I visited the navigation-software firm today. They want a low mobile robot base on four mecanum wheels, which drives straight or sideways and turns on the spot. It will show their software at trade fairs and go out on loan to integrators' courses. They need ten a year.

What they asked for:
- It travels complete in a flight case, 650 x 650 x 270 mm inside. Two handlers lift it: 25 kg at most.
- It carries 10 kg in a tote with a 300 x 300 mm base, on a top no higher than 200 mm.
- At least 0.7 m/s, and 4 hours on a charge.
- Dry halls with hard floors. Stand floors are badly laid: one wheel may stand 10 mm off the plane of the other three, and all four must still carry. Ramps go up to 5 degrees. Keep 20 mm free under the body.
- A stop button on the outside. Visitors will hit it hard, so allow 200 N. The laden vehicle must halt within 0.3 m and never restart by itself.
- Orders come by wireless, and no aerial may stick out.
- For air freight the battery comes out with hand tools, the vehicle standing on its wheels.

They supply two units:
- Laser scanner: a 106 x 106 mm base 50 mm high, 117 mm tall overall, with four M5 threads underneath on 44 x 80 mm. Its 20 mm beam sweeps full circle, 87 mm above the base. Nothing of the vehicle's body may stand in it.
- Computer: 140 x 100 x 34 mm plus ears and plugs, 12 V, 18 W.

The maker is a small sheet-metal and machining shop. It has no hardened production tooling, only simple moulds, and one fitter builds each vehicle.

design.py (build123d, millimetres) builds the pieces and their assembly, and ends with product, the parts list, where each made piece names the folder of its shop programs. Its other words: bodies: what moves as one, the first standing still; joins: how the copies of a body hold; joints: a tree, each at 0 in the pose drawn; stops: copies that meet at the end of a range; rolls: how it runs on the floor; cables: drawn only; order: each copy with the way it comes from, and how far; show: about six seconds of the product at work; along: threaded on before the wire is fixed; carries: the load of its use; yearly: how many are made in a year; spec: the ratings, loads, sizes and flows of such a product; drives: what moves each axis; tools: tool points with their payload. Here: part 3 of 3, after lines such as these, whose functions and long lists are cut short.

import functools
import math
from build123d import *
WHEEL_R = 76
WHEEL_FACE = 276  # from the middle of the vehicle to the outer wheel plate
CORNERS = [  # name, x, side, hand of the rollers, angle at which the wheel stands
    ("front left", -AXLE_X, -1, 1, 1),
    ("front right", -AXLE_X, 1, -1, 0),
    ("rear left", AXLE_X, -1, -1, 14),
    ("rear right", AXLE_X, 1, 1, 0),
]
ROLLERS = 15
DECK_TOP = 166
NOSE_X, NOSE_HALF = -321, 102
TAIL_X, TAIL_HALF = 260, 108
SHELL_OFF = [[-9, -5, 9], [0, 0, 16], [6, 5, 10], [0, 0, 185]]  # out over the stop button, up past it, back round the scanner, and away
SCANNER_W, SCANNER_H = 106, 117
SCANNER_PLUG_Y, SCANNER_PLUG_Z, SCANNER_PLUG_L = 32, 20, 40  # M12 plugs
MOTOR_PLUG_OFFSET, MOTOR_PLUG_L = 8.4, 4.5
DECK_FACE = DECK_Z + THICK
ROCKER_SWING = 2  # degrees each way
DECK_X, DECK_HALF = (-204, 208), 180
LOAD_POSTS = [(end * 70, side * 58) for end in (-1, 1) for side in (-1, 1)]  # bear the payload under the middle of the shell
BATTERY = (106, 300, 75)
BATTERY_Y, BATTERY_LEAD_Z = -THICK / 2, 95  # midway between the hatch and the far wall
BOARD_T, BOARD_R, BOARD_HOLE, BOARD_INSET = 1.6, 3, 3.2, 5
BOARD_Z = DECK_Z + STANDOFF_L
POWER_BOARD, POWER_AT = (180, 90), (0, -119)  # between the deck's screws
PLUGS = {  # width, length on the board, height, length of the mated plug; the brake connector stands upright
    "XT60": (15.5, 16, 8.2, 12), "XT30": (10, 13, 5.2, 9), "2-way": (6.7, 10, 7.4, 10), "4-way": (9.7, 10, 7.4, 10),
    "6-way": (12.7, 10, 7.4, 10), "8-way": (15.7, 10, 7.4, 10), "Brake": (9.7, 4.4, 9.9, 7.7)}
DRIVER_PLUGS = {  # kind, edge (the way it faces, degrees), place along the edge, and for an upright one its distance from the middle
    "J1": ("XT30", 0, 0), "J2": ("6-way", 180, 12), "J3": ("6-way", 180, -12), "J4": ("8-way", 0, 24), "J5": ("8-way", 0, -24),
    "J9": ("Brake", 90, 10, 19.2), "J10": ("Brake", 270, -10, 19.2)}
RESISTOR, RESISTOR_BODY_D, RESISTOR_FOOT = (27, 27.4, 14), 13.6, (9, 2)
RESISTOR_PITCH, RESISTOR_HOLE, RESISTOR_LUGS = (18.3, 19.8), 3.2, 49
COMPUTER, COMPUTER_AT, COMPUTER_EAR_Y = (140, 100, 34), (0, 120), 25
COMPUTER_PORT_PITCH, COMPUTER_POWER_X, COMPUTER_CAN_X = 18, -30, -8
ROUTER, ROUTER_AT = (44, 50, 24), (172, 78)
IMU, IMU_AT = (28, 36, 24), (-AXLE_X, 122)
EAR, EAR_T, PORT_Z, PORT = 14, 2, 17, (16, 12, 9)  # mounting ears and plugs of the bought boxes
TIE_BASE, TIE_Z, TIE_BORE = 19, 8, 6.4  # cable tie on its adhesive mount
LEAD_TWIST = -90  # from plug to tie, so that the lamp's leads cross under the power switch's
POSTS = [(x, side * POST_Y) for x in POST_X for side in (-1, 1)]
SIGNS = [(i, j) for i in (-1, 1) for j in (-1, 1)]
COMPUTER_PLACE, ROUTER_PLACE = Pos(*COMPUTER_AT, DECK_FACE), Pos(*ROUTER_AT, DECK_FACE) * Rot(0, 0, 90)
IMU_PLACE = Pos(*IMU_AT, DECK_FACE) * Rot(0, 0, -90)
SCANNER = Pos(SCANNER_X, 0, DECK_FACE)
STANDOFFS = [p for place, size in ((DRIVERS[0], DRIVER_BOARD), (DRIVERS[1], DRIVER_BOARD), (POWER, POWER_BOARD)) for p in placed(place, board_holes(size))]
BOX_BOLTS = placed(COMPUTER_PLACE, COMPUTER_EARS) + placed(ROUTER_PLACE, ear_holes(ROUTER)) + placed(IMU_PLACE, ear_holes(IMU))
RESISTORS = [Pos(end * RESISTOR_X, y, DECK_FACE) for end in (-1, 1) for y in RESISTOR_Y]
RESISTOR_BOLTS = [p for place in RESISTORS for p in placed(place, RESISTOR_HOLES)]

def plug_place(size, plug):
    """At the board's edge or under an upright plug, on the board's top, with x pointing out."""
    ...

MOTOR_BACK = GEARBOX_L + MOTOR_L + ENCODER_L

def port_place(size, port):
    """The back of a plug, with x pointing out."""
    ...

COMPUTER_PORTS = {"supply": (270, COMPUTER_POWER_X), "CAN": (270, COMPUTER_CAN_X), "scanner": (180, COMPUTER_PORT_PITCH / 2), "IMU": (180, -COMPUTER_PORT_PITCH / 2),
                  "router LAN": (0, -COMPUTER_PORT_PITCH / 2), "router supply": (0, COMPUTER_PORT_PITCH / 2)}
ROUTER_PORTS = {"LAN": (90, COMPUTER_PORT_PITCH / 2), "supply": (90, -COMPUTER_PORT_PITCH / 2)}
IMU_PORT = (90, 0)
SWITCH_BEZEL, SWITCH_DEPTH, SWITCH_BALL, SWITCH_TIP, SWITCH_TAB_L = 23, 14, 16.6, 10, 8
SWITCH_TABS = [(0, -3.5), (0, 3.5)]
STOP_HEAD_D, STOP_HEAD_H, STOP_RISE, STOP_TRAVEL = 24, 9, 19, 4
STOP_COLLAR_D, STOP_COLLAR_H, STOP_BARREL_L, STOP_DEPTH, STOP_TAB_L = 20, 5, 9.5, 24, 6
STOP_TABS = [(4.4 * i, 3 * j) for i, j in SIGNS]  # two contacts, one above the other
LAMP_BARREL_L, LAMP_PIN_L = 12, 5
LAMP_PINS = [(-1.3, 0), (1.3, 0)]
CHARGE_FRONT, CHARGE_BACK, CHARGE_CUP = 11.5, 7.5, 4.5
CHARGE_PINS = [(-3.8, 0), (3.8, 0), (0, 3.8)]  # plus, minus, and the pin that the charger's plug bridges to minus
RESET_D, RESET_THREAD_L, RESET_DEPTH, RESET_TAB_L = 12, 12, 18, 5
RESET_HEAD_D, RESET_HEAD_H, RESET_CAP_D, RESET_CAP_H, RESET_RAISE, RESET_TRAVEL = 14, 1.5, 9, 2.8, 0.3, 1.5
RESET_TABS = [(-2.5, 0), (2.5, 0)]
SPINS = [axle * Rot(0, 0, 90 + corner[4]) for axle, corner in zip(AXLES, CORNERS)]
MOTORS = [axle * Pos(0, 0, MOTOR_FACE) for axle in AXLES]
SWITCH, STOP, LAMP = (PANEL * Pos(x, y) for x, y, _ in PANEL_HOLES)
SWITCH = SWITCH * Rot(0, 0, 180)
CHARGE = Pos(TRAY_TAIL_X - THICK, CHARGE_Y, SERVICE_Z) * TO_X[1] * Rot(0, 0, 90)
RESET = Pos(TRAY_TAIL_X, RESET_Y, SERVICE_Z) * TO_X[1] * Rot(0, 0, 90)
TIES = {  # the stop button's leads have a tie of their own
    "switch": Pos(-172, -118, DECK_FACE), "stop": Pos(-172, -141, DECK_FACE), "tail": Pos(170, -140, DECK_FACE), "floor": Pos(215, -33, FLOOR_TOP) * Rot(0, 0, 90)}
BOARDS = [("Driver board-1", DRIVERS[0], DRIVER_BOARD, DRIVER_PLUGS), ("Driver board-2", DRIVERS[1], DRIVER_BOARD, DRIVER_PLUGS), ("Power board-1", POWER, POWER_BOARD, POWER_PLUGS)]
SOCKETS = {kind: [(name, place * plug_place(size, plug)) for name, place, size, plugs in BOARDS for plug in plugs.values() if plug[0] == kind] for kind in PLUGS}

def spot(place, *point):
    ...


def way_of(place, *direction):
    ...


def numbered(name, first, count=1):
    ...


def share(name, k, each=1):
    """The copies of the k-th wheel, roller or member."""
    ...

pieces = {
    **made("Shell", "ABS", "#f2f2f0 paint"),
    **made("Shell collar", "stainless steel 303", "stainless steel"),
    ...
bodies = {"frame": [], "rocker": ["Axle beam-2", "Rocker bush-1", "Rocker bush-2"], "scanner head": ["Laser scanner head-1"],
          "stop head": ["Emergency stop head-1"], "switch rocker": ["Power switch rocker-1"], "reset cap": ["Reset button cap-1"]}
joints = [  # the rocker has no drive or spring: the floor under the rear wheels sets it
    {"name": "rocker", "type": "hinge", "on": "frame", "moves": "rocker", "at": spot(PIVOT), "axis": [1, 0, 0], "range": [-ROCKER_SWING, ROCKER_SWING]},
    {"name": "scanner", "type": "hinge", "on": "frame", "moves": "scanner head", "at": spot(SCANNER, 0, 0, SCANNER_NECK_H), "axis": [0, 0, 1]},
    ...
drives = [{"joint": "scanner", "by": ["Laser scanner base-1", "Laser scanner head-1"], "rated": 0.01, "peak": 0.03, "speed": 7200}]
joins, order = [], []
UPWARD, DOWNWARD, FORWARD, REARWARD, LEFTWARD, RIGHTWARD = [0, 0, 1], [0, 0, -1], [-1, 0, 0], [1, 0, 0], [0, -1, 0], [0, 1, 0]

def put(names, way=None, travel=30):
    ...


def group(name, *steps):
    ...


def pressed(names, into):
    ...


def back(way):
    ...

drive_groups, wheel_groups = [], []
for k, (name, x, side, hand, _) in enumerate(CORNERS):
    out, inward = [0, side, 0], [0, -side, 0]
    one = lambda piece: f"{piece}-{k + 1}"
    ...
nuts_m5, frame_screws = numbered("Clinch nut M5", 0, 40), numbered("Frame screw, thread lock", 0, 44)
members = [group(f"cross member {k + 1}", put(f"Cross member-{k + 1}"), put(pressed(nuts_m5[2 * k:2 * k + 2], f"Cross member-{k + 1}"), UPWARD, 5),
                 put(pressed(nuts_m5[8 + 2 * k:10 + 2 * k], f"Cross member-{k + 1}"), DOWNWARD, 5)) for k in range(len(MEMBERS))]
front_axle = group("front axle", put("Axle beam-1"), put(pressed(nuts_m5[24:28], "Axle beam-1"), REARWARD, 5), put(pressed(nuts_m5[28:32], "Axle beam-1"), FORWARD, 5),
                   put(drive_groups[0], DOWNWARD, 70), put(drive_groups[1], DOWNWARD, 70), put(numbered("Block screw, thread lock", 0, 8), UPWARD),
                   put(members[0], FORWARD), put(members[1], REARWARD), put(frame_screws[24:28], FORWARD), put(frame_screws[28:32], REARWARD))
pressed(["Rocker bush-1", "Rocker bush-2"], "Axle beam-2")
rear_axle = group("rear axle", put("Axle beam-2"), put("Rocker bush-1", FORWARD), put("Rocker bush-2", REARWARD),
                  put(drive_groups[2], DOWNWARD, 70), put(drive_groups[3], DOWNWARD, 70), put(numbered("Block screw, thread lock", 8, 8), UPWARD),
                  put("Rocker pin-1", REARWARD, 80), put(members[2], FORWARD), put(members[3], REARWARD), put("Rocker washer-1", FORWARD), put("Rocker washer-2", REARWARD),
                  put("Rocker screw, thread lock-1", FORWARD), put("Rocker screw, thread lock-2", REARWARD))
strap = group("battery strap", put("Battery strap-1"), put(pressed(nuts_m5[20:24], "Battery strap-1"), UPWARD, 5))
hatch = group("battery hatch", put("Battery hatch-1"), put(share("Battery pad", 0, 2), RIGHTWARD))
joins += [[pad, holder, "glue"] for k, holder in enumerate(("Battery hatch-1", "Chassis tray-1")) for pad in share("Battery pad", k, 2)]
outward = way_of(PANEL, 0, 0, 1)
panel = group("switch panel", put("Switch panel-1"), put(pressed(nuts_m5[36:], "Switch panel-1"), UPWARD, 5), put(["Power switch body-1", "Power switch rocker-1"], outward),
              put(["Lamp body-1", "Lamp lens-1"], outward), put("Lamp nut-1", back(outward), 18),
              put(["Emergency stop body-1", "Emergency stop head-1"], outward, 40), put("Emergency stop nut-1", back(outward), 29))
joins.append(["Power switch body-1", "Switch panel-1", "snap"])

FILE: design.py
# Deck
posts = numbered("Nose post", 0, 2) + numbered("Deck post", 0, 2 + len(LOAD_POSTS))
sockets_on = {board[0]: [f"{kind} connector-{n + 1}" for kind, found in SOCKETS.items() for n, (name, _) in enumerate(found) if name == board[0]] for board in BOARDS}
joins += [[socket, board, "solder"] for board, sockets in sockets_on.items() for socket in sockets]
boards = [group(board.lower().replace("-", " "), put(board), put(sockets, UPWARD, 10)) for board, sockets in sockets_on.items()]
stuck_on = numbered("Cable tie", 0, 3) + numbered("Thermal pad", 0, 2)
deck = group("deck", put("Electronics deck-1"), put(pressed(numbered("Standoff", 0, len(STANDOFFS)), "Electronics deck-1"), DOWNWARD, 12),
             put(pressed(numbered("Clinch nut M4", 0, len(BOX_BOLTS)), "Electronics deck-1"), DOWNWARD, 5), put(numbered("Grommet strip", 0, 2), UPWARD),
             put(pressed(numbered("Clinch nut M3", 0, len(RESISTOR_BOLTS)), "Electronics deck-1"), DOWNWARD, 5), put(numbered("Brake resistor", 0, len(RESISTORS)), UPWARD),
             put(numbered("Resistor screw, thread lock", 0, len(RESISTOR_BOLTS)), UPWARD),
             *[put([f"Rocker buffer-{n}", f"Buffer stud-{n}"], DOWNWARD) for n in (1, 2)], put(numbered("Buffer nut", 0, 2), UPWARD),
             put(stuck_on, UPWARD), put(posts, UPWARD), put(numbered("Post screw, thread lock", 0, len(posts)), DOWNWARD),
             put([f"Laser scanner {part}-1" for part in ("base", "head", "window", "cap")], UPWARD), put(frame_screws[32:36], DOWNWARD),
             put(panel, UPWARD), put(frame_screws[40:], DOWNWARD))
pads = numbered("Shell pad", 0, len(POSTS)) + numbered("Load pad", 0, len(LOAD_POSTS))
joins += [[pad, post, "glue"] for pad, post in zip(pads, posts)]
joins += [[stuck, "Electronics deck-1", "glue"] for stuck in stuck_on] + [["Cable tie-4", "Chassis tray-1", "glue"]]

order += [
    put("Chassis tray-1"), put(pressed(nuts_m5[16:20], "Chassis tray-1"), DOWNWARD, 5), put(pressed(nuts_m5[32:36], "Chassis tray-1"), RIGHTWARD, 5),
    put(share("Battery pad", 1, 2), LEFTWARD), put(strap, UPWARD, 100), put(frame_screws[20:24], DOWNWARD),
    put("Charge socket-1", FORWARD), put("Charge socket nut-1", REARWARD),
    put(["Reset button body-1", "Reset button cap-1"], REARWARD), put("Reset button nut-1", FORWARD), put("Cable tie-4", UPWARD, 100),
    put(front_axle, UPWARD, 100), put(rear_axle, UPWARD, 100), put(frame_screws[:8], DOWNWARD),
    put(deck, UPWARD), put(frame_screws[8:20], UPWARD), *[put(board, UPWARD) for board in boards], put(numbered("Board screw, nylon patch", 0, len(STANDOFFS)), UPWARD),
    put(["Computer-1", "Wireless router-1", "Inertial sensor-1"], UPWARD), put(numbered("Box screw, nylon patch", 0, len(BOX_BOLTS)), UPWARD),
]
for k, corner in enumerate(CORNERS):
    out = [0, corner[2], 0]
    order += [put(f"Hub ring-{k + 1}", out), put(f"Parallel key-{k + 1}", way_of(SPINS[k], 1, 0, 0), 10), put(wheel_groups[k], out),
              put(f"Hub retainer-{k + 1}", out, 50), put(f"Hub screw, thread lock-{k + 1}", out, 60)]
order += [put("Battery-1", LEFTWARD, 440), put(hatch, LEFTWARD, 50), put(frame_screws[36:40], LEFTWARD),
          put(pads, UPWARD), {"put": ["Shell-1"], "path": SHELL_OFF},
          put(numbered("Shell collar", 0, 4), UPWARD), put(numbered("Shell screw, nylon patch", 0, 4), UPWARD)]

# Rails
#   Battery, 25.6 V (29.2 V at most), 25 A: pack -> XT60 J1 of the power board -> fuse F1, 20 A.
#   Charger, 3 A: GX16 socket -> J2 -> blocking diode D5 -> fuse F3, 5 A -> pack, so that its plus pin is dead. The charger's plug bridges the third pin (3 mA) to minus.
#   Control, 25.6 V, 2 A: F1 -> fuse F2, 3 A -> relay K1, whose coil the power switch feeds through J7. It supplies the lamp (J7), the stop circuit, both converters,
#   and through J8 each driver board's 5 V and 3.3 V, so that controllers, encoders and CAN run on through a stop.
#   Computer and scanner, 12 V, 2 A each: converters U1 -> J5 and U2 -> J6, alike in volts and pins. The computer's USB gives 5 V to the router and the inertial sensor.
#   Drives, 25.6 V, 11.2 A rated, 18 A peak: F1 -> contactor K2 -> J3 front, J4 rear -> J1 of each driver board. K2 closes 0.1 s after a reset, when 10 ohms
#   behind the PTC fuse F4, 0.3 A, have charged the drivers' capacitors. Above 31.5 V a chopper burns braking energy in 4.7 ohms (210 W) behind the slow fuse F5, 1 A.
#   K2 holds only while the chopper is whole: stuck on, or with F5 blown, it drops K2 within a second.
#   Stop circuit, 25.6 V, 0.15 A: control -> K3 -> PTC fuse F6, 0.3 A. K3 drops with the charger's plug in, and under 22.2 V, which is more than the motors generate.
#   The emergency stop's two NC contacts (J9) hold the force-guided relays K4, in its plus, and K5, in its minus. Either one drops K2 with its precharge,
#   and the stop line: J8 -> J5 of the rear driver board, and on in the CAN cable to the front one, where it feeds each bridge's gate supply and each motor's relay.
#   Only the reset button (J2) pulls them in again, from about 5 s after both have dropped and stop line and drive rail have gone dead.
#   The controllers read stop line, drive rail and chopper, report them to the computer, and keep their bridges asleep until the computer enables them again.
# Loads
#   Four motors (2.8 A rated, limited to 4.5 A) and their encoders (5 V): J2 and J3 of their axle's driver board, by one cable each, 2 x 0.5 and 4 x 0.14 mm2.
#   Stopped, switched off or with the pack cut out, each relay's back contact puts a brake resistor (J9, J10; 0.75 mm2) across its motor: laden, the vehicle halts
#   from 0.8 m/s in about 0.15 m. Pushed until its wheels skid, it gives each about 10 W of their 25. The controllers test each resistor while they drive.
#   There is no holding brake, so it must be parked on the level, and no fan: each bridge gives its 5.5 W to the deck through a thermal pad.
#   Driver boards: CAN from the computer to the front board, and on to the rear one. Scanner and router: Ethernet to the computer.
def stop_at(point, way, body="frame"):
    return [body, [round(v, 2) for v in point], list(way)]


def leaving(place, reach=0, across=0, height=0):
    return stop_at(spot(place, reach, across, height), way_of(place, 1, 0, 0))


def entering(*where):
    body, point, way = leaving(*where)
    return [body, point, back(way)]


def plug_end(board, ref, across=0, rise=0):
    _, place, size, plugs = BOARDS[board]
    _, _, height, plug = PLUGS[plugs[ref][0]]
    return place * plug_place(size, plugs[ref]), plug, across, height / 2 + rise


def cable(d, finish, *through):
    return {"d": d, "finish": finish, "through": list(through)}


POLES = ((-1, "red plastic"), (1, "black plastic"))
CABLE_Z, BEND = BOARD_Z + BOARD_T + 3.7, 15
computer_port = {name: COMPUTER_PLACE * port_place(COMPUTER, port) for name, port in COMPUTER_PORTS.items()}
cables = []

for k, (_, x, side, _, _) in enumerate(CORNERS):
    # Each motor's lead bows away from its board, so that the plug lifts out through the hand hole and the rocker swings freely.
    body, start, end = "frame" if x < 0 else "rocker", spot(MOTORS[k], MOTOR_PLUG_OFFSET, 0, -MOTOR_BACK - MOTOR_PLUG_L), math.copysign(1, x)
    board, (motor_plug, brake_plug) = int(x > 0), ("J3", "J9") if x * side > 0 else ("J2", "J10")
    cables.append(cable(5, "black rubber", stop_at(start, [0, -side, 0], body), stop_at((start[0], start[1] - side * 18, WHEEL_R + 18), UPWARD, body),
                        stop_at((x + end * 12, -side * 15, DECK_FACE + 4), UPWARD), stop_at((x + end * (12 - BEND), -side * 15, DECK_FACE + 4 + BEND), [-end, 0, 0]),
                        entering(*plug_end(board, motor_plug))))
    socket, plug_l, _, half_height = plug_end(board, brake_plug)
    for pole, finish in POLES:  # to its brake resistor, round the hand hole
        pin = socket.position + Vector(1.5 * pole * end, 0, 2 * half_height + plug_l)
        lug = RESISTORS[k].position + Vector(pole * end * (RESISTOR_LUGS / 2 - 1), 0, RESISTOR[2] / 2 + 1)
        lane, beside, high = pin.X + end * (9 - 4 * side), lug.Y + 4 + 2 * pole, pin.Z + 7
        cables.append(cable(1.8, finish, stop_at(pin, UPWARD), stop_at((pin.X, pin.Y - 7, high), LEFTWARD), stop_at((lane, beside + BEND, high), LEFTWARD),
                            stop_at((lane + end * BEND, beside, high - 3), [end, 0, 0]), stop_at((lug.X - end * BEND, beside, high - 4), [end, 0, 0]), stop_at(lug, DOWNWARD)))
for pole, finish in POLES:  # the battery's leads go round the deck's edge, so that they come away with the pack once the XT60 is pulled
    end, outside = entering(*plug_end(2, "J1", 3.6 * pole)), -DECK_HALF - 12
    cables.append(cable(3.6, finish, stop_at((-5 * pole, BATTERY_Y - BATTERY[1] / 2 - 5, BATTERY_LEAD_Z), LEFTWARD), stop_at((-5 * pole, outside + 20, BATTERY_LEAD_Z), LEFTWARD),
                        stop_at((-5 * pole, outside, BATTERY_LEAD_Z + 20), UPWARD), *[stop_at((x, outside, CABLE_Z + 10 + 3 * pole), REARWARD) for x in (25, 75)],
                        stop_at((end[1][0] + 20 + 3.6 * pole, POWER_AT[1] - 24, CABLE_Z + 10), RIGHTWARD), end))
    for board, ref, x in ((0, "J3", -4), (1, "J4", 5)):  # drive rails
        cables.append(cable(2.8, finish, leaving(*plug_end(2, ref, 2.5 * pole)), stop_at((x - 2 * pole, -17, CABLE_Z + 7 + pole), RIGHTWARD), entering(*plug_end(board, "J1", -2.5 * pole))))
tail_pins = [spot(CHARGE, y, z, -CHARGE_BACK - CHARGE_CUP) for y, z in CHARGE_PINS] + [spot(RESET, y, z, -RESET_DEPTH - RESET_TAB_L) for y, z in RESET_TABS]
for pin, (d, colour, column, row) in zip(tail_pins, ((2, "red", 0, -1), (2, "black", 0, 1), (1.5, "yellow", 1, -1), (1.5, "blue", 1, 1), (1.5, "blue", -1, 1))):  # charge socket, reset
    start = leaving(*plug_end(2, "J2", 3 * column, 1.5 * row))
    behind, on_deck, on_floor = DECK_X[1] + 10 + row, TIES["tail"] * Pos(0, 2 * column, TIE_Z + row), TIES["floor"] * Pos(0, -row, TIE_Z + 2 * column)
    cables.append(cable(d, f"{colour} plastic", start, leaving(on_deck, -3), leaving(on_deck, behind - BEND - on_deck.position.X),
                        stop_at((behind, on_deck.position.Y, on_deck.position.Z - BEND), DOWNWARD), leaving(on_floor, -BEND), leaving(on_floor, pin[1] - on_floor.position.Y - 8),
                        stop_at((on_floor.position.X, pin[1], pin[2] - 7), UPWARD), stop_at(pin, REARWARD)))
scanner_plug = {side: SCANNER * Pos(SCANNER_W / 2 + SCANNER_PLUG_L, side * SCANNER_PLUG_Y, SCANNER_PLUG_Z) for side in (-1, 1)}
cables += [
    cable(3.5, "black rubber", leaving(*plug_end(2, "J5")), stop_at((COMPUTER_POWER_X + 4, -34, CABLE_Z + 14), RIGHTWARD), stop_at((COMPUTER_POWER_X, 28, CABLE_Z + 14), RIGHTWARD),
          entering(computer_port["supply"])),
    cable(4.5, "black rubber", leaving(*plug_end(2, "J6")), stop_at((-119, -75, CABLE_Z + 2), RIGHTWARD), stop_at((-122, -51, CABLE_Z + 5), RIGHTWARD), entering(scanner_plug[-1])),
    cable(4, "yellow plastic", leaving(*plug_end(2, "J8")), stop_at((2, -26, CABLE_Z + 18), RIGHTWARD), stop_at((2, 6, CABLE_Z + 10), RIGHTWARD), entering(*plug_end(1, "J5"))),
    cable(5, "green plastic", leaving(scanner_plug[1]), stop_at((-121, 52, DECK_FACE + SCANNER_PLUG_Z), RIGHTWARD), stop_at((-121, 80, DECK_FACE + PORT_Z), RIGHTWARD),
          entering(computer_port["scanner"])),
    cable(3, "grey plastic", leaving(IMU_PLACE * port_place(IMU, IMU_PORT)), entering(computer_port["IMU"])),
    cable(4.5, "green plastic", leaving(ROUTER_PLACE * port_place(ROUTER, ROUTER_PORTS["LAN"])), entering(computer_port["router LAN"])),
    cable(3, "grey plastic", leaving(ROUTER_PLACE * port_place(ROUTER, ROUTER_PORTS["supply"])), entering(computer_port["router supply"])),
    cable(3, "violet plastic", leaving(computer_port["CAN"]), stop_at((COMPUTER_CAN_X, 40, CABLE_Z + 2), LEFTWARD), entering(*plug_end(0, "J4"))),
    cable(4.5, "violet plastic", leaving(*plug_end(0, "J5")), stop_at((0, DRIVER_PLUGS["J5"][2], CABLE_Z - 6), REARWARD), entering(*plug_end(1, "J4"))),
]
# J7: the lamp lies on pins 4 (plus) and 2, the power switch on 3 and 1. J9: one stop contact lies on pins 6 and 4, the other on 3 and 1.
switch_pins = [LAMP * Pos(x, y, -LAMP_BARREL_L - LAMP_PIN_L) for x, y in LAMP_PINS] + [SWITCH * Pos(x, y, -SWITCH_DEPTH - SWITCH_TAB_L) for x, y in SWITCH_TABS]
stop_pins = [STOP * Pos(x, -y, -STOP_DEPTH - STOP_TAB_L) for x, y in STOP_TABS]
for ref, pitch, tie, twist, terminals in (("J7", 3, "switch", LEAD_TWIST, switch_pins), ("J9", 6, "stop", 0, stop_pins)):  # lamp and power switch; emergency stop
    for (column, row), terminal in zip(SIGNS, terminals):
        tied = TIES[tie] * Pos(0, 0, TIE_Z) * Rot(twist, 0, 0) * Pos(0, -1.5 * column, -1.5 * row)
        cables.append(cable(1.5, dict(POLES)[row], leaving(*plug_end(2, ref, column * pitch / 2, -1.5 * row)), entering(tied, 3), entering(tied, -BEND),
                            stop_at(spot(terminal, 0, 0, -4), outward), stop_at(spot(terminal), outward)))

WHEEL_NAMES = [f"{corner[0]} wheel" for corner in CORNERS]

product = {
    "name": "Mecanum wheel mobile robot base",
    "yearly": 10,
    "pieces": pieces,
    "bodies": bodies,
    "joins": joins,
    "joints": joints,
    "drives": drives,
    "stops": [{"joint": "rocker", "at": -ROCKER_SWING, "between": ["Axle beam-2", "Rocker buffer-1"]},
              {"joint": "rocker", "at": ROCKER_SWING, "between": ["Axle beam-2", "Rocker buffer-2"]}],
    "rolls": {"along": FORWARD, "wheels": [[wheel, *share("Roller tread", k, ROLLERS)] for k, wheel in enumerate(WHEEL_NAMES)]},
    "tools": [{"on": "Shell-1", "at": [0, 0, DECK_TOP], "payload_kg": 10}],
    "carries": [{"on": ["Shell-1"], "newtons": 100}],
    "cables": cables,  # laid, plugged and tied from above before the shell goes on, the motors' through the hand holes; the order leaves them out
    "order": order,
    "show": [
        {"move": {"power switch": 2 * SWITCH_TIP}, "seconds": 0.4},
        {"light": True, "move": {"scanner": 180, "reset": RESET_TRAVEL}, "seconds": 0.3},
        {"move": {"scanner": 360, "reset": 0}, "seconds": 0.3},
        {"move": {"roll": 700, "scanner": 1800}, "seconds": 2.2},
        {"move": {"scanner": 2160}, "seconds": 0.5},
        {"move": {"roll": 0, "scanner": 3600}, "seconds": 2.2},
        {"move": {"emergency stop": STOP_TRAVEL}, "seconds": 0.3},
    ],
    "spec": {"grams": 21000, "size": [TAIL_X - NOSE_X, 2 * WHEEL_FACE + 14, DECK_FACE + SCANNER_H], "volts": 25.6, "watts": 70, "run_hours": 4},
}
